## Background
People in flats and small houses want their floors kept clean between weekly cleanings, without doing it themselves. They need a robot vacuum cleaner that sweeps and vacuums hard floors and short carpet, goes under beds and sideboards, and returns to its charging dock. The maker is a moulder of household appliances, who buys in motors, cells and electronics.

## Goals
- Clean in lanes, not at random, over a path at least 300 mm wide, and reach the dirt along walls.
- 2,300 Pa of suction, and 120 minutes on one charge.
- Hold at least 0.35 litre of dirt, up to 0.35 kg, and filter the air before it leaves.
- Travel at 0.25 m/s or more and cross door sills of 10 mm.
- Never drive off a stair, and stop when lifted.
- Feel furniture with no more than 6 N, and survive a knock at full speed.
- Let the user empty the dirt, take out the filter and clear wound hair without tools.
- Have a top that wipes clean and does not scratch under furniture.

## Constraints
- Pass under furniture 90 mm off the floor, and turn on the spot in a gap of 400 mm (flexible bristles may touch).
- Weigh less than 3 kg, empty.
- Charge from the existing dock, whose two contacts are 75 mm apart, or from its adapter with a 5.5 x 2.1 mm plug. Both give 19 V and 0.6 A.
- Withstand storage and transport at -20 °C.
- Meet household appliance safety, IEC 60335.
- 60,000 a year. It is a middle-priced product, so cost matters in every part.
- Assembly is by hand with powered screwdrivers. The toolroom builds moulds with slides, but no unscrewing cores.

---

## What floors and furniture ask

I allow 2.5 kg for the robot. With 0.35 kg of dirt it weighs 2.85 x 9.81 = 28 N, so a drive wheel carries at most 14 N.

- **Sill:** a wheel of 33 mm radius meets a 10 mm edge 23.7 mm ahead of its axle. Lifting 14 N over it takes 14 x 0.0237 = 0.33 N m.
- **Carpet:** if drag is 15% of the weight, each wheel needs 0.15 x 28 / 2 x 0.033 = 0.07 N m.
- **Knock:** at 0.29 m/s the loaded robot brings 0.5 x 2.85 x 0.29² = 0.12 J.
- **Energy:** four 18650 cells hold 14.8 x 2.6 = 38.5 Wh, which is 19 W for two hours.

## A round body that turns about its wheels

The body is 330 mm across its rubber strip and 78 mm high. The axle lies 15 mm behind the middle, so the front sweeps a radius of 165 + 15 = 180 mm as the robot turns. The caster, battery and side brushes lie ahead of the axle, the roller and bin behind it.

| Choice | Taken | Alternative, and why it loses |
|---|---|---|
| Outline | Round | A square front reaches corners better. With equal reach ahead and sideways, corners inside a 400 mm circle leave 283 mm of width; the wheel wells alone span 288 mm |
| Sweeping width | 142 mm roller and two side brushes | A roller alone has less than 205 mm between the wells, and the path must be 300 mm |
| Wheels | Sprung arms | With fixed wheels, a 10 mm sill under the roller guard, whose lowest edge is 5.6 mm up, takes load off them |
| Fan | After the filter | Ahead of the bin, all grit passes an impeller at 16,000 rpm |
| Top | 2 mm toughened glass | Glossy ABS is lighter but scratches; the glass costs 296 g |

The glass has 0.9 mm of play at its rim, because at -20 °C the ABS shell shrinks 0.43 mm more than the glass. Six strips of foam tape follow that movement.

## Wheels that follow the floor

The motor lies in a sleeve of the gear case, and that sleeve is also the arm's inner pivot. The wheel is 54.2 mm behind it and drops 54.2 x sin 25° = 23 mm. A long spring pulls with about 9.6 N on a 27 mm lever, which presses the wheel down with 9.6 x 27 / 54.2 = 4.8 N. The robot's weight holds the arm on its upper stop. A wheel that drops right down works a lift switch.

The axle is 4 mm steel in two sintered bushes. It is weakest where its 2.8 mm square begins, 5.2 mm from the middle of the tyre. With the square on its corner, 14 N bends it there at 14 x 5.2 / 2.6 mm³ = 28 MPa. Peak torque governs: it twists the square at 450 / (0.208 x 2.8³) = 99 MPa. The axle's life under both, with the notch at the shoulder, is still to be worked out.

For straight lanes, a gyroscope on the main board gives heading, which wheels that slip would falsify; a 12-pole magnet on each wheel motor gives distance. Six pulses a turn through 59.4 to 1 make one pulse per 0.6 mm.

## From the floor to the filter

The side brushes turn inward and feed the roller. Air carries the dirt up a ramp, through an 82 x 12 mm mouth and past a flap into the bin. It then rises through foam and a pleated filter, and runs forward through a duct to the fan. The flap hangs on a seat that leans 12°, so its own weight shuts it.

Below the filter tray the bin has 134 cm² x 3.6 cm, less 0.08 litre for the filter's pocket: 0.4 litre.

The bin's gasket is soft foam. About 20 cm² at 5 kPa loads the latch with 10 N, which a finger can still release.

## A bumper that feels, then stops

The bumper slides back 4 mm on two pegs. Two sprung paddles push it out, and each works a switch. Their springs give 3 N at first and about 4 N at the end. That absorbs only 3.5 N x 4 mm = 0.014 J, so five ribs on the chassis stop a full-speed knock. Seven infrared pairs look ahead, to let the robot slow down first.

## What each drive gives

| Drive | Needed | Given |
|---|---|---|
| Wheel, 59.4 to 1, 85 rpm | 0.07 N m on carpet, 0.33 at a sill | 0.10 rated, 0.45 peak |
| Roller, 6.67 to 1, 1,200 rpm | 2 N of assumed drag at 19 mm: 0.038 N m | 0.045 rated, 0.25 peak |
| Side brush, 40.8 to 1, 150 rpm | 0.3 N of assumed drag at 75 mm: 0.023 N m | 0.03 rated, 0.12 peak |

## Pieces at 60,000 a year

This volume pays for moulds. Tall walls have 0.6° of draft, and all screws form their own threads in cored holes, except those in the motors.

| Pieces | Material | Process, and what it asks |
|---|---|---|
| Chassis | ABS V0, as it holds the battery | Moulded; walls about 2 mm |
| Top shell, housings, hood, duct | ABS | Moulded; walls about 2 mm |
| Control panel, button | ABS | Moulded, then hard-coated |
| Bumper | PC-ABS, for knocks | Moulded; a front slide for the window, lifters over six bosses |
| Wheel and roller gear cases | PC-ABS V0 | Moulded; one wheel case serves both sides |
| Side-brush cases | PBT-GF30 V0 | Moulded |
| Gears | Acetal against PA6, but for one acetal pair in each side drive | Moulded; cored to a 1.6 mm web; slides for the barbs of the side-brush shafts |
| Motor pinions | Brass | Turned and hobbed |
| Axles and pins of our own | Steel C10C | Cold headed |
| Bin | PC | Moulded; slides for mouths and hinge holes |
| Tyres, bumper strip | NR, EPDM | Pressed and cured |
| Roller tube | ABS | Sawn from thick tube, drilled blind for tufts |
| Seals | Foam | Die-cut |
| Charging pads | Nickel-plated brass | Stamped, tabs folded over the floor |

Motors, fan, battery pack, switches, bearing, bushes, filter, glass and screws are bought.

## Wires, assembly and cleaning

One main board lies over the battery, with sockets round its edge. Only leads of one kind share a kind of plug. The wheel leads leave near the pivots, in a loop for the 9 mm that their sockets swing.

Pads, drop sensors and caster go into the chassis first. Wheel arms and housings follow, then side drives, roller unit, fan, duct, sensors and main board. The bin goes in, and six screws from below close the top. Bumper, glass, battery, roller and side brushes come last.

The bin unlatches by finger, its lid clicks open and the filter tray lifts out by two loops. The roller's guard unclips by hand. Only the battery needs a screwdriver.

The side brushes are meant to push on and pull off by hand. The square that drives each one is split into two legs, with barbs that snap out under the hub. In damp PA6 of 1,200 MPa, a leg takes 1,200 x 4.9 x 1.47³ x 0.3 / (4 x 6.4³) = 5.3 N to bend the 0.3 mm that frees it. With 45° barbs and friction of 0.5, the brush comes off at 2 x 5.3 x 1.5 / 0.5 = 32 N. Dry PA6, of about 3,000 MPa, makes that 80 N.

## Verdicts

- **Path:** met; 2 x (106 + 75) = 362 mm, 16 mm past each side. Straight lanes are to be tested.
- **Suction:** the fan is rated at 2,300 Pa; what reaches the floor is to be tested.
- **120 minutes:** missed at full suction, since the fan alone takes 22 W and the pack gives 19 W for two hours. With all drives at full power, 3 A or 44 W, it is about 52 minutes. Full power for two hours would need more than twice the pack, which the bay can't hold. All but the fan takes up to 44 - 22 = 22 W, so slowing the fan alone may not do. Question to the maker: may the 120 minutes apply with fan and roller slowed, if tests show that the whole robot then draws no more than 19 W?
- **Dirt:** there is 0.4 litre of room below the filter. Whether dirt fills it before it hinders the flap is to be tested, and so is carrying 0.35 kg.
- **Filtered air:** all air passes the filter before the fan; leakage is to be tested.
- **Speed:** met, 85 / 60 x 2π x 0.033 = 0.29 m/s against 0.25.
- **10 mm sill:** to be tested. Torque suffices, and the bumper's foot clears it at 13.5 mm. From standstill, though, the tyres need friction of 23.7 / 23 = 1.03 on the edge, which isn't shown: the tread must hook it, or the wheels must be larger. But the tips of the side brushes' arms hang 2.9 mm above the floor and the roller guard 5.6 mm, so they pass only while caster or wheels lift the body. At about 1.6 times rated torque the arms leave their stops and the body rises, as with any trailing arm.
- **Stairs and lifting:** to be tested. The side brushes pass under the outer drop sensors, which must be read between the arms. No sensor looks down at the rear, so the robot may only reverse over floor it has just crossed.
- **6 N contact:** straight ahead the springs give about 4 N; friction adds to that, to be tested. Above √(2 x 0.014 / 2.85) = 0.1 m/s the bumper runs on to its ribs with more than 6 N, so the robot must first slow to that; how it does so surely is to be worked out. Missed at the flanks: the bumper slides only straight back, so at 70° from the front even the first 3 N take 3 / cos 70° = 8.8 N. Its guides must let it yield sideways too; the springs and the room at the flanks are to be worked out.
- **Full-speed knock:** to be tested.
- **Cleaning without tools:** met for bin, filter, main roller and caster roller; not shown for the side brushes. A screw would hold the side brushes more surely but needs a tool; their barbs let go at about 32 N damp but 80 N dry, so legs or barbs must be eased. Their hold on carpet is to be tested.
- **Scratch-resistant top:** met by the glass; missed by bare ABS at the control panel and its button, which are level with it. Both get a hard coat, at the cost of one more step, and count as missed until it passes a scratch test. The shell's bare ABS rim lies only 0.2 mm below the glass, so it must be coated too, or lowered. The flat wipes clean, but dust can settle in the 0.9 mm gap round the glass, which still needs a soft filler.
- **Height:** met, 78 mm under 90 mm. **Turning gap:** met, 2 x 180 = 360 mm in 400 mm.
- **Mass:** estimated at 2.5 kg, to be weighed.
- **Dock and adapter:** the pads are 75 mm apart and the socket takes the 5.5 x 2.1 mm plug. From their 19 V and 0.6 A, the charger planned on the main board gives the pack at most 16.8 V and 0.51 A, also to be tested. Homing and contact on the dock are to be tested.
- **-20 °C:** the glass has room; the whole is to be tested.
- **IEC 60335:** to be tested. Plain ABS around the pack would feed a fire, so the chassis, bay included, is V0 ABS, and the battery door is V0 too. V0 ABS costs more and may be more brittle.
- **Tools and labour:** no unscrewing cores. Gluing the strip, window and seals adds handwork. Pressed bushes and pinions and the welded duct lid need more than screwdrivers; the maker must be asked whether he can add presses and a welder.
- **Cost:** not costed.

## Next steps

The model that follows doesn't yet have a bumper that yields sideways, eased clips on the side brushes, a coated or lowered shell rim, or a filler round the glass; all six steps hold up its release, and so do the tests still open under Verdicts.

1. Fire-test the chassis plastic.
2. Measure the contact force all round a trial bumper.
3. Settle the running time with the maker.
4. Try the clipped brushes on carpet.
5. Drive lanes by the gyroscope.
6. Scratch some coated panels.

design.py (build123d, millimetres) builds the pieces and their assembly, and ends with product, the parts list, where each made piece names the folder of its shop programs. Its other words: bodies: what moves as one, the first standing still; joins: how the copies of a body hold; joints: a tree, each at 0 in the pose drawn; stops: copies that meet at the end of a range; couples: gears, screws, belts and cables; followers: pushed along until they touch; rolls: how it runs on the floor; springs: their two ends; cables: drawn only; order: each copy with the way it comes from, and how far; show: about six seconds of the product at work; along: threaded on before the wire is fixed; limbs: a latch, tab or flap that bends as part of its piece; yearly: how many are made in a year; spec: the ratings, loads, sizes and flows of such a product; drives: what moves each axis; tools: tool points with their payload. Part 1 of 4:

FILE: design.py
"""Robot vacuum cleaner, 325 mm round and 78 mm high. The front is toward -y, its left side toward +x."""

import functools
import math

from build123d import *


WALL = 2
RIB = 2.4  # root of a tall wall, which its draft thins
DRAFT = 0.6
LEAN = math.tan(math.radians(DRAFT))
SIDES = (1, -1)  # left, right
CUT, COMMON = Mode.SUBTRACT, Mode.INTERSECT

# Outside
HEIGHT, BODY_R, FOOT_R = 78, 162.3, 162.8  # radius under the shoulder, and at the foot of the drafted skirt
DECK_R, DECK_Z, GLASS_T, GLASS_R = 143.6, 74, 2, 141.5
GLASS_Z = HEIGHT - GLASS_T
GLASS_PLAY, TAPE, TAPE_R, TAPE_POCKET = 0.9, (12, 60, 1.1), 110, 1  # the shell shrinks 0.43 more than the glass at -20 C, which foam tape follows
TAPES = [Rot(0, 0, a) * Pos(TAPE_R, 0, GLASS_Z - TAPE_POCKET) for a in range(0, 360, 60)]
RIM = [(153, 77), (156, 77), (161, 71.5), (161.1, 67), (BODY_R, 65.5)]  # ridge, shoulder and step, all round
RIM_BLEND = 1.5
SHELL_END, BUMPER_END = -9, -14  # the gap at each side
SKIRT_Z = 22
PANEL_W, PANEL_Y = 48, -89  # the middle of its round end
BUTTON_W, BUTTON_R, BUTTON_Y = 28, 9, -96
LAMP_Y, LAMP_XS, LAMP_D = -124, (-10, -5, 0, 10), 2.4
WINDOW_Z, WINDOW_X, WINDOW_R, WINDOW_END = (31, 61.5), 156, 160.5, -44
STRIP_TOP, STRIP_R = 25, 165
BUMPER_Z, FLANGE_Z, FLANGE_R, BUMPER_IN = 15.5, 71.8, 139, (159.2, 158.6)  # inside radius at the foot and the top
BUMPER_TRAVEL, FLANGE_TOP, BUMPER_WALL_TOP = 4, 73.4, 71.1
BRUSH_X, BRUSH_Y, BRUSH_R, BRUSH_TURN = 106, -88, 75, {1: 33, -1: 204}

# Chassis
FLOOR_Z, LEDGE_Z, FLOOR_R, LEDGE_R, FRONT_R = 10, 16, 128, 136, 154
FLOOR_TOP, LEDGE_TOP = FLOOR_Z + WALL, LEDGE_Z + WALL
COLUMNS, COLUMN_Z = [(s * x, y) for x, y in ((60, -111), (58, -30), (108, 102)) for s in SIDES], 52
BAY_X, BAY_Y, BAY_TOP, RAIL_W, BAY_LINTEL = 94, 70, 70, 6, 69
INLET, OUTLET, MOUTH_X = (29, 41), (53, 60), 41  # heights and half width of the bin's two mouths
CELL_X, CELL_Y, CELL_W, CELL_TOP = 42, -64.5, 39.4, 50.4  # the bay takes a pack of 2 x 2 cells, size 18650
PACK = (70, 38, 38)
PACK_X, PACK_PLUG_X, PACK_PLUG_Y = -6.4, 35.2, CELL_Y - 10
DOOR_X, DOOR_W, DOOR_SCREW_X = 50.5, 42.4, 46
CASTER_Y, CASTER_WELL_R, CASTER_ROOF, CASTER_D, CASTER_TRAIL, CASTER_STEM, CASTER_TOP = -110, 20, 33, 24, 7, 6, 52
CASTER_PIN, CASTER_PIN_L, CASTER_NECK, CASTER_SHOULDER, CASTER_THROAT = 3, 24, 2.4, 8.3, 1.8
PAD_X, PAD_Y, PAD_W, PAD_L, PAD_T, PAD_TAB, PAD_FOLD = 37.5, -103, 16, 18, 0.3, 6, 3  # charging pads, 75 apart
DROP_L, DROP_W, DROP_H, DROP_SCREW_X = 24.4, 12.4, 11.6, -16.5
DROP_EYE_X, DROP_APERTURE, DROP_FLOOR, DROP_WINDOW, DROP_WINDOW_X = 3, 4, 2.2, (6.6, 6.8, 1), 4.3
DROP_X, DROP_Y = 118, -66.1  # in each wheel's track, 81 ahead of the axle
DROP_PLACES = [Location((0, -141.5, LEDGE_Z)), *(Location((s * DROP_X, DROP_Y, LEDGE_Z), (0, 0, 90 - 90 * s)) for s in SIDES)]
SOCKET_ANGLE, SOCKET_R, SOCKET_W, SOCKET_Z, SOCKET_TOP, ROCKER_AT, JACK_AT = 31, 159, 44, 33, 43, -8.5, 9
VENT_YS, VENT_ZS, VENT = (14, 32, 50), (46, 50, 54, 58), (15, 2)

# Bumper works
RETAINER_ANGLES, RETAINER_SCREW_R, RETAINER_R = (-72, -42, -8, 8, 42, 72), 157.3, 151.5
GUIDE_X, GUIDE_Y, GUIDE_D = 91, -114.5, 6
BUFFER_ANGLES, BUFFER_W, BUFFER_TOP = (-52, -18, 0, 18, 52), 4, 26  # ribs on the chassis that take a knock
PADDLE_X, PADDLE_Y, PADDLE_Z, PADDLE_H, PADDLE_T, PADDLE_POST = 60, -131, 29, 6, 3, 5
PADDLE_NOSE, PADDLE_TAIL, PADDLE_SEAT, PADDLE_SWING = 27, 24, 17, 9
PADDLE_SPRING = dict(wire=0.5, outer=5.5, active_coils=12, free_length=22.5, fitted_length=16.5, ends="closed")

# Gearing: (module, pinion's teeth, wheel's teeth, shift) for each stage from the motor on
WHEEL_TRAIN = [(0.5, 12, 30, 0.3), (0.5, 12, 38, 0.3), (0.6, 12, 40, 0.3), (0.6, 16, 36, 0)]  # 59.4 to 1
BRUSH_TRAIN = [(0.5, 12, 42, 0.3), (0.5, 12, 42, 0.3), (0.5, 12, 40, 0.3)]  # 40.8 to 1
ROLLER_TRAIN = [(0.6, 12, 40, 0.3), (0.6, 14, 36, 0.2), (0.6, 36, 28, -0.2)]  # 6.67 to 1, with an idler
WHEEL_AXES, BRUSH_AXES, ROLLER_AXES = ([sum(m * (a + b) / 2 for m, a, b, _ in train[:k]) for k in range(len(train) + 1)] for train in (WHEEL_TRAIN, BRUSH_TRAIN, ROLLER_TRAIN))
CASE_H, LID_TOP, GEAR_LOW, GEAR_HIGH, GEAR_W, PINION_W = 14.5, 16.5, 3.5, 12.5, 4, 5
PIN_D, PIN_L, PIN_Z, PIN_SEAT = 2, 14, 1.25, 2.02  # the gears' pins are trapped between blind seats in case and cover
AXLE_D, AXLE_SQUARE, AXLE_TOP, AXLE_SHOULDER, WHEEL_AXLE_END, ROLLER_AXLE_END = 4, 2.8, 16.4, -3.2, -13.4, -9  # the ends of their squares
AXLE_KNURL, AXLE_TIP_D, AXLE_TIP = (6.5, 12), 2.7, -15.6
CLIP_GROOVE, CLIP_D, CLIP_T = 1.9, 4.5, 0.5  # E-clip, DIN 6799
PINION_GRIP, PINION_LEAD = 0.02, 1.2  # brass on the motor's ground shaft; the depth of its lead-in
BUSH_D, BUSH_L, BUSH_ZS = 8, 4, (-2, 12.7)
MOTORS = {"wheel": (24.4, 30.8, 2, 8, 6.2, 3, 17), "brush": (24.4, 18.4, 2, 8, 6.2, 2, 17), "roller": (27.7, 37.8, 2.3, 12, 10, 2.5, 16)}  # can, length, shaft, its length, boss, thread, holes apart

# Wheels
WHEEL_R, RIM_R, TYRE_W, TYRE_GAP, TYRE_STRETCH, TREADS = 33, 28.5, 16, 1, 1, 22
SPOKES, RIM_RIB_H = range(0, 360, 60), 0.8  # a rib on the rim at each spoke keys the tyre
AXLE_Y, CASE_X, ARM_R, ARM_SWING = 15, 121.5, 15.2, 25
PIVOT_Y = AXLE_Y - WHEEL_AXES[-1]
ARM_EARS = [(x, s * 15.8) for x in (14, 44) for s in SIDES]
WELL = (102.5, 141.5, -56, 50.5)
JOURNAL_R, STUB_D, TUNNEL_Z = 14, 8, 52
WELL_SCREWS = [(96.5, -60), (112, 56.5), (147.6, 28)]
WELL_TIE = Location((*WELL_SCREWS[0], 0), (0, 0, 38))  # x runs from the first screw to the well's corner
LUG_EYE, LUG_R, LUG_FOOT, HOOK_Y = (-5, 27), 3.5, (7, 12), 39
LIFT_X, FINGER, FINGER_D, FINGER_L = 123, (-7, 24), 3, 8  # a finger on the lug works the lift switch as the wheel comes right down
# Wound without initial tension, it gives 4.8 N at the wheel: the arm stays on its stop up to 1.6 times the rated torque
SUSPENSION_SPRING = dict(wire=0.8, outer=6.4, active_coils=56, free_length=57, fitted_length=HOOK_Y - PIVOT_Y - LUG_EYE[0] - LUG_R, ends="hooks")

# Side brushes
BRUSH_CASE_R, BRUSH_GEAR_W, BRUSH_PINION_W, BRUSH_GEAR_TOPS = 13.7, 3, 3.6, (13.3, 9.8)
BRUSH_EARS = [(x, s * 14.3) for x in (12, 32) for s in SIDES]
BRUSH_FEET, BRUSH_FOOT_T = [(-12.5, s * 12.5) for s in SIDES], 3.6
BRUSH_SQUARE, SQUARE_TURN, BRUSH_JOURNAL, HUB_Z = 5, 3, 7.2, (7.5, 13.5)
TUFT_D, TUFT_ROOT, TUFT_OUT, TUFT_Z, TUFT_DROOP = 2.6, 16, 25, 8.2, 7

# Roller
ROLLER_Y, ROLLER_Z, ROLLER_R, CHAMBER_R, CHAMBER_X = 37, 19, 19, 20.5, (-82, 77)
TUBE_D, TUBE_WALL, TUBE_L, BRISTLE_D, BRISTLE_DEPTH, BRISTLE_PITCH = 22, 7.5, 142, 2.5, 5.5, 6
BRISTLES = [(x, turn + abs(x) * 1.1) for turn, end in ((0, 66), (180, 63)) for x in range(-end, end + 1, BRISTLE_PITCH)]  # two rows, each a V, half a pitch apart
ROLLER_CASE_R, ROLLER_SLOPE = (17.5, 12), 38
ROLLER_EARS = [(x, s * y) for x, y in ((2, 18), (36, 14.2)) for s in SIDES]
ROLLER_MOUNTS = [(21, s * 16.7) for s in SIDES]
HOOD_SCREWS, HOOD_LUG_T = [(-62, 10.5), (28, 10.5), (-62, 63.5), (62, 63.5)], 2.6
THROAT_X, CAP_D, CAP_X, MOTOR_PAD = 45, 12, (-73.6, -88), 0.5
ROLLER_PIN_IN, ROLLER_PIN_OUT, ROLLER_PIN_SEAT = 10.6, 4.4, 3.002  # in the plug, and out of it; k5 for the bearing
CATCH_X, CATCH_Y, CATCH_W, CATCH_Z, GUARD_Z = 53, 27, 8, 22, 8
LIP = (140, 10, 1)

# Air path and bin
BLOWER_Y, BLOWER_Z, BLOWER_CAN, BLOWER_R, SCROLL_Z, BLOWER_EYE = -10, 14.2, 36, 30.5, (35, 49), 30
DUCT_Z, DUCT_TOP, DUCT_R, DUCT_X = 51, 61, 25, 45
DUCT_POSTS, DUCT_LUGS = [(s * 28, -33) for s in SIDES], [(s * 46, 45) for s in SIDES]
# The bin's gasket and seals are soft polyurethane foam, 5 kPa at 40%: the gasket loads the latch with 10 N
FOAM_T, GASKET_T, GASKET_GAP, SEAL_SQUEEZE = 3, 5, 3.2, 0.75
BIN_X, BIN_R, BIN_Z, BIN_TOP = 93.6, 162, 12.1, 68.5
BIN_Y, BIN_STOP_X, BIN_OVERTRAVEL = BAY_Y + GASKET_GAP, 52, 1.2
HINGE_Y, HINGE_Z, HINGE_R, HINGE_PIN_L, HINGE_KNURL = BIN_Y + 1.6, 66.3, 2.2, 8, 5
FLAP_Y, FLAP_Z, FLAP_X, FLAP_L, FLAP_T, FLAP_PIN, FLAP_LEAN = BIN_Y + 3.5, 45.8, 44, 19.5, 1.68, 3, 12
KEEPER = (FLAP_X + 3.2, FLAP_Y + 4.1, FLAP_Z + FLAP_PIN / 2 + 0.3)  # a screw whose washer head shuts the flap's bearing
TRAY_Z, TRAY_GAP, FILTER, FILTER_Y = 50, 2.2, (110, 40, 12), 120.3
LOOP_X, LOOP_Y, LOOP_TOP = (22, 46), 144, 65.5  # the tray's two finger loops
FILTER_BAND, FILTER_GAP = 2, 1.4  # the foam round the filter's frame, and the gap that it seals
FILTER_Z = TRAY_Z + WALL - FILTER[2]
CHUTE_X, CHUTE_Y, CHUTE_Z, LATCH_Y, LATCH_TOP, LATCH_TRAVEL = 15, 148.5, 28, 155, 49, 3
LATCH_GUIDE, LATCH_PLAY, BARB_Y, BARB_TOP, POCKET_X = 67.6, 0.15, 158.2, 70.6, 12  # the top of its cheeks; half the width of the finger's pocket
LATCH_SPRING = dict(wire=0.5, outer=6.6, active_coils=8, free_length=24, fitted_length=LATCH_TOP - CHUTE_Z - 2 * WALL, ends="closed")
TAB_X, TAB_END, CLICK_X, CLICK_Y, CLICK_Z, CLICK_GRIP, CLICK_BEND = 11, 158, 4, 149, 57.4, 0.55, 4  # the lid's tab, the crest of the bead under which its hook clicks, and the degrees that free it

# Boards and switches
BOARD_T, MAIN_X, MAIN_Y, MAIN_Z = 1.6, 75, (-125, -45), 57.5
BEEPER = (-60, -62)  # under the main board, over slots in the floor
MAIN_SCREWS = [(s * 70, y) for y in (-106, -50) for s in SIDES]
KEY_X, KEY_Y, KEY_Z, KEY_T = (-24, 24), (-130, -72), 66.4, 1.2
KEY_SCREWS = [(19, -113), (-19, -113), (0, -76)]
EYE_R, EYE_SPAN, EYE_Z, EYE_MIDDLE, EYE_EAR, EYE_EAR_W = (133, 150), 62, 42, (143, 12.5), (149, 64.5), 8.4  # radius and angle of its middle screws, and of those in its ears
EYE_PAIRS, EYE_RECEIVERS, EYE_APART = (-56, -37, -19, 0, 19, 37, 56), (-46.5, -6.8, 6.8, 46.5), 1.6  # degrees from straight ahead, and from the middle of a pair
SHROUD_R, SHROUD_TOP, SHROUD_T, TUNNEL_X = (141, 155.5), 53.2, 1.3, 6.3
DROP_BOARD, ENCODER_R, ENCODER_T, ENCODER_PLUG_Y, MOTOR_TABS, MOTOR_TAIL = (21.6, 9.6), 11.5, 1, 20, 9, 1.5  # the encoder's board sits on the motor's rear boss, clear of the can
MAGNET, MAGNET_Z = (14, 2.04, 2.5), 3.2  # a slip fit for adhesive; its height over the board's back
SWITCH_L, SWITCH_H, SWITCH_T, SWITCH_HOLES, SWITCH_HOLE, SWITCH_FOOT, PLUNGER_X = 19.8, 10.2, 6.4, 9.5, 2.35, 2.9, -2.5  # subminiature microswitch, 20 x 10
TAGS, TAG_L, TAG_W = {"common": -8, "open": 0.8, "closed": 8}, 6.4, 3.2
LEVER_HINGE, LEVER_L, LONG_LEVER_L, LEVER_SLOPE = (-8.6, 7.6), 16, 28, 12.5
# Degrees. It switches at 7.5 +- 2.9 (0.8 mm at the short lever's tip), so each lever is worked 4 or more past that, and stopped before it meets the case
LEVER_TRAVEL, LEVER_PRESSED, LONG_LEVER_PRESSED = 13, 12, 11.5
BIN_SWITCH_X, BIN_SWITCH_Z, BIN_SWITCH_TURN = -79, 40, 4
BUTTON_PLAY = 0.4  # over its flange, so that no tolerance keeps the switch pressed
PLUGS = {  # sockets of the main board: the middle of the mouth, the way it faces, JST series, poles. Only leads of one kind share a kind of plug
    **{f"{side} {name}": (s * MAIN_X, y, 90 - 90 * s, series, poles) for s, side in zip(SIDES, ("left", "right"))
       for name, y, series, poles in (("wheel", -62, "PH", 5), ("lift", -73, "GH", 2), ("drop", -82, "PH", 3), ("brush", -92, "PH", 2))},
    **{name: (x, MAIN_Y[0], 270, series, poles) for name, x, series, poles in (
        ("right bump", -48, "GH", 2), ("pads", -34, "XH", 2), ("front drop", -20, "PH", 3), ("sensors", 0, "GH", 11), ("keys", 18, "SH", 7), ("left bump", 48, "GH", 2))},
    **{name: (x, MAIN_Y[1], 90, series, poles) for name, x, series, poles in (
        ("bin", -47, "GH", 2), ("blower", -36, "PH", 4), ("roller", 29, "VH", 2), ("switch", 41.5, "GH", 2), ("socket", 51, "XH", 2))},
}
SERIES = {"VH": (3.96, 4.5), "XH": (2.5, 3), "PH": (2, 2.4), "GH": (1.25, 2.1), "SH": (1, 1.5)}  # pitch, and height of the wires over the board
EYE_PLUG_Y, KEY_PLUG_X = -136.8, PLUGS["keys"][0]
DROP_LEADS = [(-8.6, y) for y in (-2.5, 0, 2.5)]
PILOT, SUNK_HEAD = {2.2: 1.8, 2.9: 2.4}, {2.2: 3.8, 2.9: 5.5}  # for thread-forming screws; countersunk heads to ISO 7050


# Plain bodies that the features are made of

def peg(x, y, z0, z1, d, draft=DRAFT):
    """Round, d across at z0, and narrowing toward z1 by the draft."""
    h, plane = abs(z1 - z0), Plane((x, y, z0), x_dir=(1, 0, 0), z_dir=(0, 0, math.copysign(1, z1 - z0)))
    return Solid.make_cone(d / 2, d / 2 - h * math.tan(math.radians(draft)), h, plane) if draft else Solid.make_cylinder(d / 2, h, plane)


def rod(a, b, d):
    way = Vector(b) - Vector(a)
    return Solid.make_cylinder(d / 2, way.length, Plane(a, z_dir=way))


def drafted(outline, z0, z1, draft):
    """outline(inset) is the section; it is at size at z0 and narrows toward z1."""
    if not draft:
        return Solid.extrude(Face(outline(0)).moved(Pos(0, 0, z0)), (0, 0, z1 - z0))
    inset = abs(z1 - z0) * math.tan(math.radians(draft))
    return Solid.make_loft([outline(0).moved(Pos(0, 0, z0)), outline(inset).moved(Pos(0, 0, z1))], ruled=True)


def slab(x0, x1, y0, y1, z0, z1, r=0, draft=DRAFT):
    """A drafted block with corners of radius r."""
    def outline(g):
        face = Face.make_rect(abs(x1 - x0) - 2 * g, abs(y1 - y0) - 2 * g, Plane(((x0 + x1) / 2, (y0 + y1) / 2, 0)))
        return (face.fillet_2d(r - g, face.vertices()) if r else face).outer_wire()
    return drafted(outline, z0, z1, draft)


def box(x0, x1, y0, y1, z0, z1, r=0):
    return slab(x0, x1, y0, y1, z0, z1, r, 0)


def oval(length, r0, r1, z0, z1, draft=DRAFT):
    """Round the circles r0 at the origin and r1 at x = length."""
    sine = (r0 - r1) / length
    cosine = math.sqrt(1 - sine * sine)

    def outline(g):
        a, b = [[(x + (r - g) * sine, s * (r - g) * cosine) for s in SIDES] for x, r in ((0, r0), (length, r1))]
        return Wire([Edge.make_three_point_arc(a[0], (g - r0, 0), a[1]), Edge.make_line(a[1], b[1]), Edge.make_three_point_arc(b[1], (length + r1 - g, 0), b[0]), Edge.make_line(b[0], a[0])])
    return drafted(outline, z0, z1, draft)


def turned(profile, blended=()):
    """A profile of (r, z) revolved about z, with some of its corners blended."""
    with BuildPart() as body:
        with BuildSketch(Plane.YZ) as section:
            Polygon(*profile, align=None)
            for corner in blended:
                fillet(section.vertices().sort_by_distance(corner)[0], RIM_BLEND)
        revolve(axis=Axis.Z)
    return body.part.solid()


def sideways(profile, x0, x1):
    """A profile of (y, z) extruded along x."""
    return Solid.extrude(Face(Wire.make_polygon([(x0, y, z) for y, z in profile])), (x1 - x0, 0, 0))


def plate(points, z0, z1):
    return Solid.extrude(Face(Wire.make_polygon([(x, y, z0) for x, y in points])), (0, 0, z1 - z0))


def pilot(x, y, mouth, floor, screw):
    """A cored hole for a thread-forming screw, with a lead-in."""
    r, inward = PILOT[screw] / 2, math.copysign(0.3, floor - mouth)
    return turned([(0, mouth), (r + 0.3, mouth), (r, mouth + inward), (r - abs(floor - mouth) * LEAN, floor), (0, floor)]).moved(Pos(x, y))


def countersunk_hole(x, y, face, screw):
    """Up through a wall from its lower face."""
    r, mouth = screw / 2 + 0.15, SUNK_HEAD[screw] / 2 + 0.3
    return turned([(0, face), (mouth, face), (r, face + mouth - r), (r, face + WALL), (0, face + WALL)]).moved(Pos(x, y))


def lever_tip(reach=LEVER_L, pressed=LEVER_PRESSED):
    """From a switch's holes to the tip of its lever, along and up."""
    slope = math.radians(LEVER_SLOPE - pressed)
    return LEVER_HINGE[0] + reach * math.cos(slope), LEVER_HINGE[1] + reach * math.sin(slope) + 0.15


def swung(x, y):
    """Where a point of a wheel's arm lies when the wheel is right down."""
    swing = math.radians(ARM_SWING)
    return x * math.cos(swing) + y * math.sin(swing), y * math.cos(swing) - x * math.sin(swing)


def ahead(r, angle):
    """The point at an angle from straight ahead."""
    return r * math.sin(math.radians(angle)), -r * math.cos(math.radians(angle))


def both(*bodies):
    """The bodies and their mirror images on the right side."""
    return [*bodies, *(b.mirror(Plane.YZ) for b in bodies)]


# Where the units lie. A gearbox has its motor on the origin and its output along +x.

ARM = {s: Location(Plane((s * CASE_X, PIVOT_Y, WHEEL_R), x_dir=(0, 1, 0), z_dir=(s, 0, 0))) for s in SIDES}
WHEEL = {s: ARM[s] * Pos(WHEEL_AXES[-1], 0) for s in SIDES}
BRUSH_BOX = {s: Location((s * (BRUSH_X - BRUSH_AXES[-1]), BRUSH_Y, LEDGE_TOP), (0, 0, 90 - 90 * s)) for s in SIDES}
BRUSH = {s: Location((s * BRUSH_X, BRUSH_Y, 0), (0, 0, BRUSH_TURN[s])) for s in SIDES}
ROLLER = Location(Plane((0, ROLLER_Y, ROLLER_Z), x_dir=(0, 1, 0), z_dir=(1, 0, 0)))
ROLLER_BOX = ROLLER * Pos(0, 0, CHAMBER_X[1] + WALL) * Rot(0, 0, -ROLLER_SLOPE) * Pos(-ROLLER_AXES[-1], 0)
SOCKETS = Rot(0, 0, SOCKET_ANGLE) * Location(Plane((SOCKET_R, 0, SOCKET_Z), x_dir=(0, 1, 0), z_dir=(1, 0, 0)))
BIN_FACE = Location((0, BIN_Y, FLOOR_Z), (90 + DRAFT, 0, 0))  # y runs up the bin's front, z out of it
BUMP_TIP = lever_tip(LEVER_L - 1)  # where the paddle's pip bears
BUMP_SWITCH = {s: Location(Plane((s * (PADDLE_X - PADDLE_TAIL + BUMP_TIP[0]), PADDLE_Y + PADDLE_T + BUMP_TIP[1], PADDLE_Z), x_dir=(-s, 0, 0), z_dir=(0, 0, s))) for s in SIDES}
LIFT_Y = PIVOT_Y + swung(*FINGER)[0] + FINGER_D / 2 + lever_tip()[1]
LIFT_SWITCH = {s: Location(Plane((s * LIFT_X, LIFT_Y, TUNNEL_Z + WALL + SWITCH_T / 2), x_dir=(s, 0, 0), z_dir=(0, 0, -s))) for s in SIDES}
BIN_TIP = (Rot(0, 0, BIN_SWITCH_TURN) * Pos(*lever_tip(LONG_LEVER_L, LONG_LEVER_PRESSED))).position
BIN_SWITCH = Location((BIN_SWITCH_X, BIN_Y - (BIN_SWITCH_Z + 2 - FLOOR_Z) * LEAN - BIN_TIP.Y, BIN_SWITCH_Z), (0, 0, BIN_SWITCH_TURN))
SWITCHES = [*BUMP_SWITCH.values(), *LIFT_SWITCH.values(), BIN_SWITCH]
RETAINER_SCREWS = [ahead(RETAINER_SCREW_R, a) for a in RETAINER_ANGLES]
EYE_SCREWS = [ahead(r, s * a) for r, a in (EYE_MIDDLE, EYE_EAR) for s in SIDES]
TALL_POSTS = [(*p, MAIN_Z) for p in MAIN_SCREWS] + [(*p, DUCT_Z) for p in DUCT_POSTS] + [(*p, EYE_Z) for p in EYE_SCREWS]


def spot(place, x=0, y=0, z=0):
    """A point of a unit, in the product's frame."""
    return [round(v, 3) for v in (place * Pos(x, y, z)).position]


def way(place, x=0, y=0, z=0):
    return [round(b - a, 3) for a, b in zip(spot(place), spot(place, x, y, z))]


def switch_mounts(switch):
    """On the face that a switch lies on: the place of its screw, and of its peg."""
    return [(x, y, z - SWITCH_T / 2) for x, y, z in (spot(switch, -s * SWITCH_HOLES / 2) for s in SIDES)]


def switch_peg(switch):
    x, y, z = switch_mounts(switch)[1]
    return peg(x, y, z - 1, z + 3, SWITCH_HOLE - 0.1)


def switch_pilot(switch):
    x, y, z = switch_mounts(switch)[0]
    return pilot(x, y, z, z - 7.2, 2.2)


# Chassis

def floor_underside(grow):
    """All that lies under the floor, which rises to a ledge round the edge."""
    return turned([(0, -20), (200, -20), (200, LEDGE_Z + grow), (LEDGE_R - grow / 3, LEDGE_Z + grow), (FLOOR_R - grow / 3, FLOOR_Z + grow), (0, FLOOR_Z + grow)])


def floor_z(r):
    return FLOOR_Z + (LEDGE_Z - FLOOR_Z) * min(max((r - FLOOR_R) / (LEDGE_R - FLOOR_R), 0), 1)


def floor_hollows(grow):
    """Caster well, brush dishes, drop sensors' pockets, battery bay, screw columns and posts, which are open below; grown by a wall they are their outsides."""
    low, g = FLOOR_Z - 1 + grow, grow
    well = turned([(0, low), (CASTER_WELL_R + 0.4 + g, low), (CASTER_WELL_R + g, CASTER_ROOF - 3 + g / 2), (CASTER_WELL_R - 3 + g / 2, CASTER_ROOF + g), (0, CASTER_ROOF + g)])
    dish = turned([(0, low), (20 + g, low), (14 + g / 2, LEDGE_Z + g), (0, LEDGE_Z + g)])
    return [
        well.moved(Pos(0, CASTER_Y)),
        *(dish.moved(Pos(s * BRUSH_X, BRUSH_Y)) for s in SIDES),
        *(p * slab(-DROP_L / 2 - 0.4 - g, DROP_L / 2 + 0.4 + g, -DROP_W / 2 - 0.4 - g, DROP_W / 2 + 0.4 + g, low - LEDGE_Z, g, 1.6 + g) for p in DROP_PLACES[1:]),
        slab(-CELL_X - g, CELL_X + g, CELL_Y - CELL_W / 2 - g, CELL_Y + CELL_W / 2 + g, low, CELL_TOP + g, 1 + g),
        box(-DOOR_X - g, DOOR_X + g, CELL_Y - DOOR_W / 2 - g, CELL_Y + DOOR_W / 2 + g, low, FLOOR_TOP + g, 3 + g),
        *(peg(x, y, low, COLUMN_Z - WALL + g, 7.6 + 1.7 * g) for x, y in COLUMNS),
        *(peg(x, y, low, z - 10.4 + g * 0.7, 3.8 + g) for x, y, z in TALL_POSTS),
    ]


def ramp_hollow(grow):
    foot, back = ROLLER_Y + CHAMBER_R + 2 - grow, BAY_Y - RIB - 0.4 + grow
    return sideways([(foot, FLOOR_Z - 1), (foot, FLOOR_Z + 1), (back, INLET[0] - 5 + 2 * grow), (back + 0.2, FLOOR_Z - 1)], -60, 60) & slab(-THROAT_X + 2.3 - grow, THROAT_X - 2.3 + grow, 40, 90, 0, 40)


def bulkhead_mouths():
    return [box(-MOUTH_X, MOUTH_X, BAY_Y - RIB - 0.5, 200, *heights) for heights in (INLET, OUTLET)]


def pivot_seats():
    """The two bearings of a wheel's arm, half in the chassis and half in the housing."""
    x0, x1, *_ = WELL
    return [rod((x0 - 4, PIVOT_Y, WHEEL_R), (x0 + 2, PIVOT_Y, WHEEL_R), 2 * JOURNAL_R + 0.4), rod((x1 - 2, PIVOT_Y, WHEEL_R), (x1 + 4, PIVOT_Y, WHEEL_R), STUB_D + 0.3)]


def bumper_room():
    foot, top = BUMPER_IN
    return turned([(0, BUMPER_Z), (foot, BUMPER_Z), (top, BUMPER_WALL_TOP), (0, BUMPER_WALL_TOP)])


def make_chassis():
    low = FLOOR_Z + 0.5
    x0, x1, y0, y1 = WELL
    cx0, cx1 = CHAMBER_X
    front, back = ROLLER_Y - CHAMBER_R, ROLLER_Y + CHAMBER_R
    with BuildPart() as fence:  # the wall behind the bumper, with four pillars that carry it
        add(turned([(FRONT_R - RIB, low), (FRONT_R, low), (FRONT_R - 0.6, FLANGE_Z - 0.2), (FRONT_R - RIB + 0.6, FLANGE_Z - 0.2)]))
        add(slab(-170, 170, SHELL_END - 6, 170, 80, 0), mode=CUT)
        add([slab(-60, 60, -170, -100, 80, EYE_Z - 4), *both(slab(72, 145, -170, -33, 80, EYE_Z - 4))], mode=CUT)
        add(both(slab(73.5, 100, -170, -100, 50, PADDLE_Z - 7), slab(134, 170, -72, -33, 80, 0)), mode=CUT)
    with BuildPart() as rim:  # the rear edge, on which the top shell's skirt stands
        add(turned([(150, LEDGE_Z), (158.5, LEDGE_Z), (FOOT_R, 20), (FOOT_R, SKIRT_Z), (160.6, SKIRT_Z), (160.5, SKIRT_Z + 4), (158.9, SKIRT_Z + 4), (158.8, 19.2), (157.6, LEDGE_TOP), (150, LEDGE_TOP)]))
        add(slab(-170, 170, -170, SHELL_END + 3.2, 40, SKIRT_Z), mode=CUT)
        add(slab(-170, 170, -170, SHELL_END - 0.3, 40, 0), mode=CUT)
        posts = [slab(SOCKET_R - 4, SOCKET_R + out, s * (SOCKET_W / 2 - 4), s * SOCKET_W / 2, z, top) for s in SIDES for out, z, top in ((2.1, 20.2, SOCKET_TOP), (-0.4, 17.9, 21))]
        add([Rot(0, 0, SOCKET_ANGLE) * post for post in posts])  # grooved for the socket plate
        add(Rot(0, 0, SOCKET_ANGLE) * slab(SOCKET_R - WALL - 0.1, SOCKET_R + 0.1, 2 - SOCKET_W / 2, SOCKET_W / 2 - 2, SKIRT_Z + 4, 50, 0, -DRAFT), mode=CUT)
    with BuildPart() as chassis:
        add(floor_underside(WALL) & peg(0, 0, FLOOR_Z, 30, 2 * FRONT_R - 2, 0))
        add([*fence.part.solids(), rim.part])
        add([Pos(0, BUMPER_TRAVEL) * bumper_room() & Rot(0, 0, a) * slab(-BUFFER_W / 2, BUFFER_W / 2, -170, 1 - FRONT_R, LEDGE_Z, BUFFER_TOP) for a in BUFFER_ANGLES])
        add(floor_hollows(WALL))
        # Wheel wells, roller curb with the dirt ramp, and bulkhead
        add([*both(slab(x0 - 2.3, x1 + 2.3, y0 - 2.3, y1 + 2.3, low, WHEEL_R, 5.3)),
             slab(cx0 - 2.1, cx1 + 1.9, front - 2.1, back + 2.1, low, ROLLER_Z), slab(-THROAT_X - 2, THROAT_X + 2, back, BAY_Y - 1, low, ROLLER_Z),
             slab(-BAY_X - 1, BAY_X + 1, BAY_Y - RIB, BAY_Y, low, BAY_TOP)])
        add(sideways([(back, low), (back, FLOOR_TOP), (BAY_Y - RIB, INLET[0]), (BAY_Y - 1, INLET[0]), (BAY_Y - 1, low)], -60, 60) & slab(-THROAT_X + 0.2, THROAT_X - 0.2, 40, 90, 0, 40))
        add(sideways([(back - 1, FLOOR_TOP), (back, FLOOR_TOP), (BAY_Y - RIB, INLET[0]), (back - 1, INLET[0])], -60, 60) & slab(-THROAT_X, THROAT_X, 40, 90, INLET[0], 0), mode=CUT)
        # Posts and bosses
        feet = [spot(BRUSH_BOX[s], x, y)[:2] for s in SIDES for x, y in BRUSH_FEET]
        bosses = [(s * x, y, WHEEL_R) for x, y in WELL_SCREWS for s in SIDES] + [(*p, ROLLER_Z) for p in HOOD_SCREWS] + [(*p, LEDGE_TOP) for p in feet]
        add([peg(x, y, z, low, 5.8, -DRAFT) for x, y, z in bosses + TALL_POSTS])
        add([*both(*(slab(x - 2.4, x + 2.4, y, min(max(y, y0), y1), low, WHEEL_R) if x < x1 else slab(x1, x, y - 2.4, y + 2.4, low, WHEEL_R) for x, y in WELL_SCREWS[1:])),
             *both(WELL_TIE * slab(0, 8, -1.2, 1.2, low, WHEEL_R))])  # these tie the bosses to the wells
        add([*(peg(x, y, COLUMN_Z - 1, COLUMN_Z + 1.5, 9) for x, y in COLUMNS), peg(0, CASTER_Y, CASTER_ROOF + 1, CASTER_TOP, CASTER_STEM + 4.4),
             *both(peg(DOOR_SCREW_X, CELL_Y, FLOOR_TOP + 1, 22, 6)), peg(0, BLOWER_Y, low, 26, BLOWER_CAN + 4.6),
             *(p * slab(-DROP_L / 2 - 1.6, DROP_L / 2 + 1.6, -DROP_W / 2 - 1.6, DROP_W / 2 + 1.6, 0.5, 8, 2.6) for p in DROP_PLACES), *both(slab(DROP_X - DROP_L / 2 - 0.6, DROP_X + DROP_L / 2 + 0.6, y0 - 3.5, y0 - 1, LEDGE_Z, LEDGE_Z + 8)),
             *(p * boss for p in DROP_PLACES for boss in (peg(DROP_SCREW_X, 0, DROP_H - WALL, low - LEDGE_Z, 4.6, -DRAFT), slab(DROP_SCREW_X, -DROP_L / 2 - 1, -1.2, 1.2, low - LEDGE_Z, 8)))])
        # Paddle posts, spring seats, switch posts and the catches of the guard
        seat_x, seat_y = PADDLE_X + PADDLE_SEAT, PADDLE_Y + PADDLE_T / 2 + PADDLE_SPRING["fitted_length"]
        paddle_low = PADDLE_Z - PADDLE_H / 2
        add(both(peg(PADDLE_X, PADDLE_Y, low, paddle_low, 7.4), peg(PADDLE_X, PADDLE_Y, paddle_low - 1, paddle_low + PADDLE_H + 0.3, PADDLE_POST),
                 slab(seat_x - 4.6, seat_x + 4.6, seat_y - 3, seat_y + 2.1, low, PADDLE_Z + 4),
                 *(slab(CATCH_X - 5, CATCH_X + 5, ROLLER_Y + s * (CATCH_Y - 0.05), ROLLER_Y + s * (CATCH_Y + 2), low, CATCH_Z) for s in SIDES)))
        add(both(slab(seat_x - 3.1, seat_x + 3.1, seat_y - 5, seat_y + 0.05, PADDLE_Z + 5, PADDLE_Z - 3), slab(seat_x - 2, seat_x + 2, seat_y - 5, seat_y - 0.1, PADDLE_Z, LEDGE_TOP + 0.5)), mode=CUT)
        add(slab(BIN_SWITCH_X - 11, BIN_SWITCH_X + 11, 60, 80, BAY_TOP + 1, BIN_SWITCH_Z - SWITCH_T / 2 - 1), mode=CUT)
        switches = *BUMP_SWITCH.values(), BIN_SWITCH
        add([*(peg(x, y, z, low, d, -DRAFT) for p in switches for (x, y, z), d in zip(switch_mounts(p), (4.6, 3.6))), *map(switch_peg, switches),
             *(slab(x - 1, x + 1, y, BAY_Y - 1, low, z - 1) for x, y, z in switch_mounts(BIN_SWITCH)), *(slab(x - 1.4, x + 1.4, back + 1, y, low, ROLLER_Z) for x, y, _ in switch_mounts(BIN_SWITCH))])
        # The underside; the bin's bay, with its sides and the rails on which the bin slides
        add(floor_underside(0), mode=CUT)
        add([*floor_hollows(0), ramp_hollow(0)], mode=CUT)
        add(slab(-BAY_X - 1, BAY_X + 1, BAY_Y + 0.1, 180, 40, 0), mode=CUT)
        side = slab(BAY_X - 2, BAY_X + RIB, BAY_Y - 1, 124, LEDGE_Z, BAY_TOP) + slab(BAY_X - 2, BAY_X + RIB, BAY_Y - 1, 124, LEDGE_Z, FLOOR_Z)
        add(both(side - slab(0, BAY_X, 0, 180, FLOOR_Z, BAY_TOP, 0, -DRAFT), box(BAY_X - RAIL_W, BAY_X + 1, BAY_Y - 1, 123.5, FLOOR_Z, FLOOR_TOP)))
        add(both(slab(BIN_STOP_X - 1, BIN_STOP_X + 1, BAY_Y - 1, BIN_Y - BIN_OVERTRAVEL, FLOOR_Z, 30)))  # they stop the bin before it crushes its switch
        add(slab(PACK_X + PACK[0] / 2 + 0.3, CELL_X + 1, CELL_Y - CELL_W / 2 - 0.5, CELL_Y - 17.5, CELL_TOP + 0.5, FLOOR_TOP + 14))  # end stop of the pack
        # Openings
        add([*both(slab(x0, x1, y0, y1, WHEEL_R + 1, 0, 3)), slab(cx0, cx1, front, back, ROLLER_Z + 1, 0),
             slab(CAP_X[1] - 7, cx0 + 1, ROLLER_Y - 6.7, ROLLER_Y + 6.7, ROLLER_Z + 1, 0), box(cx1 + 2, cx1 + 22, ROLLER_Y - 19, ROLLER_Y + 13, 0, ROLLER_Z),
             *(p * slab(-DROP_L / 2, DROP_L / 2, -DROP_W / 2, DROP_W / 2, DROP_H, -1, 1.2) for p in DROP_PLACES), peg(0, BLOWER_Y, 27, FLOOR_TOP, BLOWER_CAN + 0.8)], mode=CUT)
        add([*both(*pivot_seats()), rod((cx1 - 1, ROLLER_Y, ROLLER_Z), (cx1 + 3, ROLLER_Y, ROLLER_Z), BUSH_D + 4.6), *bulkhead_mouths()], mode=CUT)
        add([*(slab(x - 3.3, x + 3.3, y - 12, y + 3 + BUMPER_TRAVEL, 50, 0) for x, y in RETAINER_SCREWS),
             *both(box(GUIDE_X - GUIDE_D / 2 - 0.3, GUIDE_X + GUIDE_D / 2 + 0.3, GUIDE_Y - GUIDE_D / 2, GUIDE_Y + GUIDE_D / 2 + BUMPER_TRAVEL + 0.6, 0, LEDGE_TOP + 1, 0.8),
                   peg(BRUSH_X, BRUSH_Y, 0, LEDGE_TOP + 1, BRUSH_JOURNAL + 4.2, 0),
                   *(box(PAD_X - 3.4, PAD_X + 3.4, PAD_Y + s * (PAD_L / 2 - 0.5), PAD_Y + s * (PAD_L / 2 + 0.7), 0, FLOOR_TOP + 1) for s in SIDES),
                   *(box(CATCH_X - 4.4, CATCH_X + 4.4, ROLLER_Y + s * (CATCH_Y - 3), ROLLER_Y + s * (CATCH_Y - 0.05), 0, FLOOR_TOP + 1) for s in SIDES)),
             peg(0, CASTER_Y, CASTER_ROOF - 1, CASTER_TOP + 1, CASTER_STEM + 0.4),
             *(box(BEEPER[0] + x - 0.8, BEEPER[0] + x + 0.8, BEEPER[1] - 10, BEEPER[1] + 18, 0, FLOOR_TOP + 1) for x in (-4.8, -1.6, 1.6, 4.8)),
             box(PACK_PLUG_X - 5.4, PACK_PLUG_X + 5.4, PACK_PLUG_Y - 7, PACK_PLUG_Y + 7, CELL_TOP - 1, CELL_TOP + 3),
             *(box(x - 1.5, x + 1.5, CELL_Y - 12, CELL_Y + 12, CELL_TOP - 1, CELL_TOP + 3) for x in range(-30, 25, 9))], mode=CUT)
        # Screw holes
        add([*(pilot(x, y, z, floor_z(math.hypot(x, y) + 1.2) + 1.5, 2.9) for x, y, z in bosses), *(pilot(x, y, z, z - 8.6, 2.9) for x, y, z in TALL_POSTS),
             *both(pilot(DOOR_SCREW_X, CELL_Y, FLOOR_TOP, 20.5, 2.9), pilot(PADDLE_X, PADDLE_Y, paddle_low + PADDLE_H + 0.3, LEDGE_TOP, 2.2)),
             *map(switch_pilot, switches), *(p * pilot(DROP_SCREW_X, 0, DROP_H - WALL, 4, 2.2) for p in DROP_PLACES),
             *(peg(x, y, COLUMN_Z - 3, COLUMN_Z + 1, 3.2, 0) for x, y in COLUMNS), *(peg(x, y, COLUMN_Z, COLUMN_Z + 2, 6.1, -8) for x, y in COLUMNS)], mode=CUT)
    return chassis.part


def make_socket_plate():
    half, top = SOCKET_W / 2 - 2.15, SOCKET_TOP - SOCKET_Z
    with BuildPart() as panel:
        add([box(-half, half, SKIRT_Z + 4 - SOCKET_Z, top, -WALL, 0), slab(2 - half, half - 2, top - 1.6, top, 0, 2.4, 0, 2)])  # the top shell holds the lip down
        add([box(ROCKER_AT - 6.8, ROCKER_AT + 6.8, -4.25, 4.25, -WALL, 0), peg(JACK_AT, 0, -WALL, 0, 8.2, 0)], mode=CUT)  # a 15 x 10.5 rocker switch; the M8 thread of a 5.5 x 2.1 socket
    return panel.part


def make_battery_door():
    with BuildPart() as door:
        with BuildSketch():
            RectangleRounded(2 * DOOR_X - 0.5, DOOR_W - 0.5, 2.8)
            with Locations((0, DOOR_W / 2)):
                Rectangle(12, 2.4, mode=CUT)  # for a fingernail
        extrude(amount=WALL)
        add(both(countersunk_hole(DOOR_SCREW_X, 0, 0, 2.9)), mode=CUT)
    return door.part


def pad_profile(folded):
    """The section of a charging pad across its two tabs; these are folded over the floor once they are through it."""
    half, rise = PAD_L / 2 - PAD_T / 2, WALL + PAD_T
    bend = 1.5 * PAD_T
    ends = [(half - PAD_FOLD, rise)] if folded else [(half, rise + PAD_FOLD - bend * (2 - math.pi / 2))]
    path = [(half, 0), *([(half, rise)] if folded else []), *ends]
    with BuildSketch(Plane.YZ) as section:
        with BuildLine():
            FilletPolyline(*[(-y, z) for y, z in path[::-1]], *path, radius=bend)
            offset(amount=PAD_T / 2, kind=Kind.INTERSECTION)
        make_face()
    return section.sketch


def make_charging_pad(folded=True):
    with BuildPart() as pad:
        extrude(pad_profile(folded), PAD_TAB / 2, both=True)
        add(box(-PAD_W / 2, PAD_W / 2, -PAD_L / 2 + 1, PAD_L / 2 - 1, -PAD_T / 2, PAD_T / 2, 1.5))
    return pad.part


def drop_chamber(grow=0):
    x, y = DROP_BOARD[0] / 2 - 0.5 + grow, DROP_BOARD[1] / 2 - 0.5 + grow
    return slab(-x, x, -y, y, DROP_H, DROP_FLOOR - grow, 0.8)


def window_outline(play):
    length, width, thickness = DROP_WINDOW
    return box(-length / 2 - play, length / 2 + play, -width / 2 - play, width / 2 + play, 0, thickness, 0.8)


def make_drop_sensor_housing():
    """Opaque: emitter and receiver each have a chamber, an aperture and a window of their own."""
    length, width = DROP_BOARD
    with BuildPart() as housing:
        add(slab(0.1 - DROP_L / 2, DROP_L / 2 - 0.1, 0.1 - DROP_W / 2, DROP_W / 2 - 0.1, DROP_H, 0, 1.2))
        add(Pos(DROP_SCREW_X, 0) * oval(6, 2.8, 4, DROP_H, DROP_H - WALL, 0))  # the ear for its screw
        add([peg(DROP_SCREW_X, 0, DROP_H - WALL, DROP_H, 2.5, 0), drop_chamber()], mode=CUT)
        add(slab(-0.6, 0.6, -width / 2, width / 2, DROP_FLOOR - 0.2, DROP_H - BOARD_T))  # screens the receiver from the emitter
        add([box(-length / 2 - 0.1, length / 2 + 0.1, -width / 2 - 0.1, width / 2 + 0.1, DROP_H - BOARD_T, DROP_H),
             *both(peg(DROP_EYE_X, 0, 0, DROP_FLOOR, DROP_APERTURE, 0), Pos(DROP_WINDOW_X, 0) * window_outline(0.2))], mode=CUT)
    return housing.part


def make_drop_sensor_window():
    with BuildPart() as window:
        add(window_outline(0))
    return window.part


def shroud_cups():
    return [peg(x, y, SHROUD_TOP, EYE_Z + BOARD_T + SHROUD_T, 6.4) for x, y in EYE_SCREWS]


def make_sensor_shroud():
    """Opaque: a tunnel for each emitter and each receiver, which ends 1 mm short of the window when the bumper is right in."""
    (back, mouth), top, seat = SHROUD_R, SHROUD_TOP, EYE_Z + BOARD_T
    floor = seat + 0.2  # clear of the tracks
    roof, side, rim = top - SHROUD_T, TUNNEL_X + SHROUD_T, EYE_R[1]
    tunnels = [box(-side, side, -mouth, -back, roof, top), slab(-0.7, 0.7, -mouth + 1, -back, top, floor), slab(-1.2, 1.2, -mouth, -rim - 0.3, top, EYE_Z), *both(slab(TUNNEL_X, side, -mouth, -back - 3.5, top, floor))]
    blinker = [slab(-3.4 - SHROUD_T, -3.4, -mouth, -back - 3, top, floor), slab(-4, 0, -mouth, SHROUD_T - mouth, top, floor)]  # each homing receiver sees only its own side
    with BuildPart() as shroud:
        add(turned([(back + 3, roof), (rim, roof), (rim, top), (back + 3, top)]) & plate([(0, 0), ahead(400, -EYE_EAR[1]), ahead(400, EYE_EAR[1])], floor, top))
        add([Rot(0, 0, a) * wall for a in EYE_PAIRS for wall in tunnels])
        add(both(*(Rot(0, 0, EYE_RECEIVERS[2]) * wall for wall in blinker)))
        add([peg(x, y, top, seat, 6.4 + 2 * SHROUD_T) for x, y in EYE_SCREWS])
        add([*shroud_cups(), *(peg(x, y, seat, top, 3.2, 0) for x, y in EYE_SCREWS)], mode=CUT)
    return shroud.part


# Top

def shell_outline(inset):
    """The rear rim and skirt, solid; inset by a wall it is the room under them."""
    (r0, z0), (r1, z1), (r2, z2), (r3, z3), (r4, z4) = RIM
    g = inset
    return turned([(0, SKIRT_Z - g), (FOOT_R - g, SKIRT_Z - g), (r4 - g, z4 - g / 3), (r3 - g, z3 - g / 3), (r2 - g, z2 - 0.4 * g), (r1 - 0.4 * g, z1 - g), (r0 + 0.3 * g, z0 - g),
                   (149.5 + 0.3 * g, DECK_Z + 0.5 - g), (DECK_R - 2 + g / 4, DECK_Z + 0.5 - g), (DECK_R - 2.1, DECK_Z + 1 - g / 2), (0, DECK_Z + 1 - g / 2)], () if inset else RIM)


def vent_slots(side):
    return [box(side * 145, side * 220, y - VENT[0] / 2, y + VENT[0] / 2, z - VENT[1] / 2, z + VENT[1] / 2) for y in VENT_YS for z in VENT_ZS]


def tongue(gap, z0, z1):
    """The panel's outline, running out past the front."""
    return Location((0, PANEL_Y, 0), (0, 0, -90)) * oval(80, PANEL_W / 2 + gap, PANEL_W / 2 + gap, z0, z1, 0)


def key_outline(width, z0, z1, draft=0):
    return slab(-width / 2, width / 2, -width / 2, width / 2, z0, z1, BUTTON_R + (width - BUTTON_W) / 2, draft)


def shell_notches():
    """Open at the foot: for the wheels' housings, the chassis's rim, the bin, and the plate with switch and socket."""
    return [slab(-146.5, 146.5, -20, 0, 0, DECK_Z - 1.5), box(-141, 141, -20, 0, 0, DECK_Z), *both(slab(140, 158.3, -20, 0, 0, 30)),
            slab(-BAY_X - 1.2, BAY_X + 1.2, 100, 200, 0, BAY_LINTEL), Rot(0, 0, SOCKET_ANGLE) * slab(150, 170, -SOCKET_W / 2 - 0.5, SOCKET_W / 2 + 0.5, 0, SOCKET_TOP + 0.3)]


PANEL_PEGS = [(s * 18, -134) for s in SIDES]


def tape_outline(grow, z0, z1):
    x, y = TAPE[0] / 2 + grow, TAPE[1] / 2 + grow
    return box(-x, x, -y, y, z0, z1, grow)


def make_glass_tape():
    with BuildPart() as tape:
        add(tape_outline(0, 0, TAPE[2]))
    return tape.part


def make_top_shell():
    with BuildPart() as ribs:
        add([turned([(r, DECK_Z - 2.5), (r + 1.2, DECK_Z - 2.5), (r + 1.2, DECK_Z + 0.5), (r, DECK_Z + 0.5)]) for r in (40, 132)])
        add([Rot(0, 0, a) * box(40.6, 132.6, -0.6, 0.6, DECK_Z - 2.5, DECK_Z + 0.5) for a in range(15, 360, 30)])
        add(box(-52, 52, -140, -42, 60, 80), mode=CUT)
    with BuildPart() as shell:
        add(shell_outline(0))
        add(shell_outline(WALL) & slab(-200, 200, SHELL_END + 2.2, 200, 80, 0, draft=-DRAFT), mode=CUT)
        add([slab(-200, 200, -200, SHELL_END, 80, 0), *shell_notches()], mode=CUT)
        add(turned([(0, DECK_Z), (DECK_R, DECK_Z), (DECK_R - 0.1, HEIGHT - 0.5), (DECK_R - 0.4, HEIGHT - 0.2), (GLASS_R + GLASS_PLAY + 0.1, HEIGHT - 0.2), (GLASS_R + GLASS_PLAY, GLASS_Z), (0, GLASS_Z)]))
        add([place * tape_outline(WALL, DECK_Z - GLASS_Z, 0) for place in TAPES])
        add([place * tape_outline(0.5, 0, TAPE_POCKET) for place in TAPES], mode=CUT)
        add([*vent_slots(1), *vent_slots(-1)], mode=CUT)
        add([*ribs.part.solids(), *both(slab(BIN_X - 1.3, BIN_X + 0.3, BAY_Y + 3, 112, DECK_Z + 0.2, BAY_LINTEL))])  # the last two keep the bin down
        add([*(peg(x, y, COLUMN_Z, DECK_Z - 0.5 + (y < 100), 5.8, -DRAFT) for x, y in COLUMNS), *(peg(x, y, KEY_Z + KEY_T, DECK_Z + 0.5, 4.6, -DRAFT) for x, y in KEY_SCREWS)])
        add([tongue(0.15, GLASS_Z, HEIGHT), Pos(0, BUTTON_Y) * key_outline(BUTTON_W + 0.2, 70, HEIGHT), *(peg(x, LAMP_Y, 70, HEIGHT, LAMP_D + 0.2, 0) for x in LAMP_XS),
             *(peg(x, y, DECK_Z - 1, HEIGHT, 2.7, 0) for x, y in PANEL_PEGS)], mode=CUT)
        add([*(pilot(x, y, COLUMN_Z, DECK_Z - 1.5, 2.9) for x, y in COLUMNS), *(pilot(x, y, KEY_Z + KEY_T, DECK_Z, 2.2) for x, y in KEY_SCREWS)], mode=CUT)
    return shell.part


def make_top_plate():
    with BuildPart() as glass:
        add(peg(0, 0, GLASS_Z, HEIGHT, 2 * GLASS_R, 0))
        add(tongue(0.4, GLASS_Z, HEIGHT), mode=CUT)
        chamfer(glass.faces().sort_by(Axis.Z)[-1].edges(), 0.3)
    return glass.part


def make_control_panel():
    with BuildPart() as panel:
        add(tongue(0, GLASS_Z, HEIGHT) & peg(0, 0, GLASS_Z, HEIGHT, 2 * DECK_R - 0.1, 0))
        add(Pos(0, BUTTON_Y) * key_outline(BUTTON_W, GLASS_Z, HEIGHT), mode=CUT)
        chamfer(panel.faces().sort_by(Axis.Z)[-1].edges(), 0.3)
        with BuildSketch(Plane.XY.offset(HEIGHT)):
            with Locations((0, LAMP_Y)):
                SlotOverall(25, 4.6)
        extrude(amount=-0.3, mode=CUT)
        add([peg(x, LAMP_Y, GLASS_Z, HEIGHT, LAMP_D + 0.2, 0) for x in LAMP_XS], mode=CUT)
        add([peg(x, y, GLASS_Z, DECK_Z + 0.2, 2.4, 2) for x, y in PANEL_PEGS])
    return panel.part


TACT_H = 4.3
TACT_TOP, BUTTON_FOOT = KEY_Z + KEY_T + TACT_H, DECK_Z - BUTTON_PLAY - 1.2

def make_button():
    with BuildPart() as button:
        add(key_outline(BUTTON_W - 0.6, DECK_Z - BUTTON_PLAY, HEIGHT, 1))
        fillet(button.faces().sort_by(Axis.Z)[-1].edges(), 0.6)
        add(key_outline(BUTTON_W + 2.4, BUTTON_FOOT, DECK_Z - BUTTON_PLAY))
        add(key_outline(BUTTON_W - 3.6, BUTTON_FOOT, HEIGHT - 1.6, 1), mode=CUT)
        add([slab(-x, x, -y, y, HEIGHT - 1, TACT_TOP) for x, y in ((2.5, 0.6), (0.6, 2.5))])  # the cross that presses the switch
    return button.part


def make_light_guide():
    with BuildPart() as guide:
        add(box(-15.5, 12.5, -2, 2, DECK_Z - 1.5, DECK_Z, 1))
        add([peg(x, 0, DECK_Z - 1.5, KEY_Z + KEY_T + 0.1, 2, 1) for x in (-14, 5)])  # legs, by which the board traps it
        add([peg(x, 0, DECK_Z, HEIGHT - 0.2, LAMP_D, 0.5) for x in LAMP_XS])
        add([peg(x, 0, DECK_Z - 1.5, KEY_Z + KEY_T + 1.5, LAMP_D, 1) for x in LAMP_XS])
    return guide.part


# Bumper

def skirt_r(z):
    """The bumper's outside radius at a height."""
    return FOOT_R + (BODY_R - FOOT_R) * (z - BUMPER_Z) / (RIM[-1][1] - BUMPER_Z)


def front_half(behind=0):
    return slab(-200, 200, -200, BUMPER_END + 0.4 - behind, 0, 90)


def along_y(x0, x1, z0, z1, y0, y1, draft=DRAFT):
    """A block that narrows from y0 toward y1, as a slide leaves it."""
    return Rot(90, 0, 0) * slab(x0, x1, z0, z1, -y0, -y1, 0, draft)


def window_recess(gap, outside):
    z0, z1 = WINDOW_Z[0] + gap, WINDOW_Z[1] - gap
    ring = turned([(WINDOW_R, z0 + 0.3), (skirt_r(z0) + outside, z0 - outside / 7), (skirt_r(z1) + outside, z1 + outside / 7), (WINDOW_R, z1 - 0.3)])
    return ring & along_y(-WINDOW_X - 4 + gap, WINDOW_X + 4 - gap, 0, 90, -170, -20, 2)


def sensor_openings():
    return [along_y(-65, 65, 39, 54, -200, -140), *both(along_y(85, 145, 38.5, 54.5, -200, -60))]


def ridge_runout():
    return sideways([(BUMPER_END + 1, FLANGE_Z + WALL), (BUMPER_END - 0.5, FLANGE_Z + WALL), (BUMPER_END - 1.3, 75.8), (BUMPER_END - 3.5, 77.2), (BUMPER_END + 1, 80)], -170, 170)


BOSS_TOP, LIFTER_TOP = 24, FLANGE_Z - 0.6


def make_bumper():
    foot, top = BUMPER_IN
    outside = [(FLANGE_R, FLANGE_TOP), (148.5, FLANGE_TOP), *RIM, (FOOT_R, BUMPER_Z)]
    with BuildPart() as bumper:
        add(turned([*outside, (foot, BUMPER_Z), (top, BUMPER_WALL_TOP), (155.2, 75), (153.8, 75), (149.8, FLANGE_Z), (FLANGE_R, FLANGE_Z)], RIM) & front_half())
        add([ridge_runout(), window_recess(0, 1), *sensor_openings()], mode=CUT)
        hollow = turned([(154.7, LIFTER_TOP), (160, LIFTER_TOP - 0.8), (160, 71.5), (155.6, 76), (154.6, 76)])
        add([hollow & slab(x - 3.2, x + 3.2, y - 12, y + 12, 80, 60) for x, y in RETAINER_SCREWS])  # where the lifters over the bosses shut off
        ridge = turned([(149.5, FLANGE_Z), (159, FLANGE_Z), (155.6, 76), (153.4, 76)])
        add([ridge & rib for rib in both(slab(65.4, 66.6, -170, 0, 77, 70), slab(0, 170, -27.6, -26.4, 77, 70))])  # ribs that slide on the chassis's pillars
        add([peg(x, y, BOSS_TOP, BUMPER_Z, 4.8) for x, y in RETAINER_SCREWS])
        add([pilot(x, y, BUMPER_Z, BOSS_TOP - 1.5, 2.2) for x, y in RETAINER_SCREWS], mode=CUT)
    return bumper.part


def make_window():
    with BuildPart() as window:
        add(window_recess(0.15, 0) & box(-200, 200, -200, WINDOW_END, 0, 90))
    return window.part


def make_bumper_strip():
    with BuildPart() as strip:
        add(turned([(FOOT_R, BUMPER_Z), (STRIP_R - 0.6, BUMPER_Z), (STRIP_R, BUMPER_Z + 1), (STRIP_R - 0.1, STRIP_TOP - 2), (STRIP_R - 0.8, STRIP_TOP), (skirt_r(STRIP_TOP), STRIP_TOP)]))
        add(front_half(2), mode=COMMON)
    return strip.part
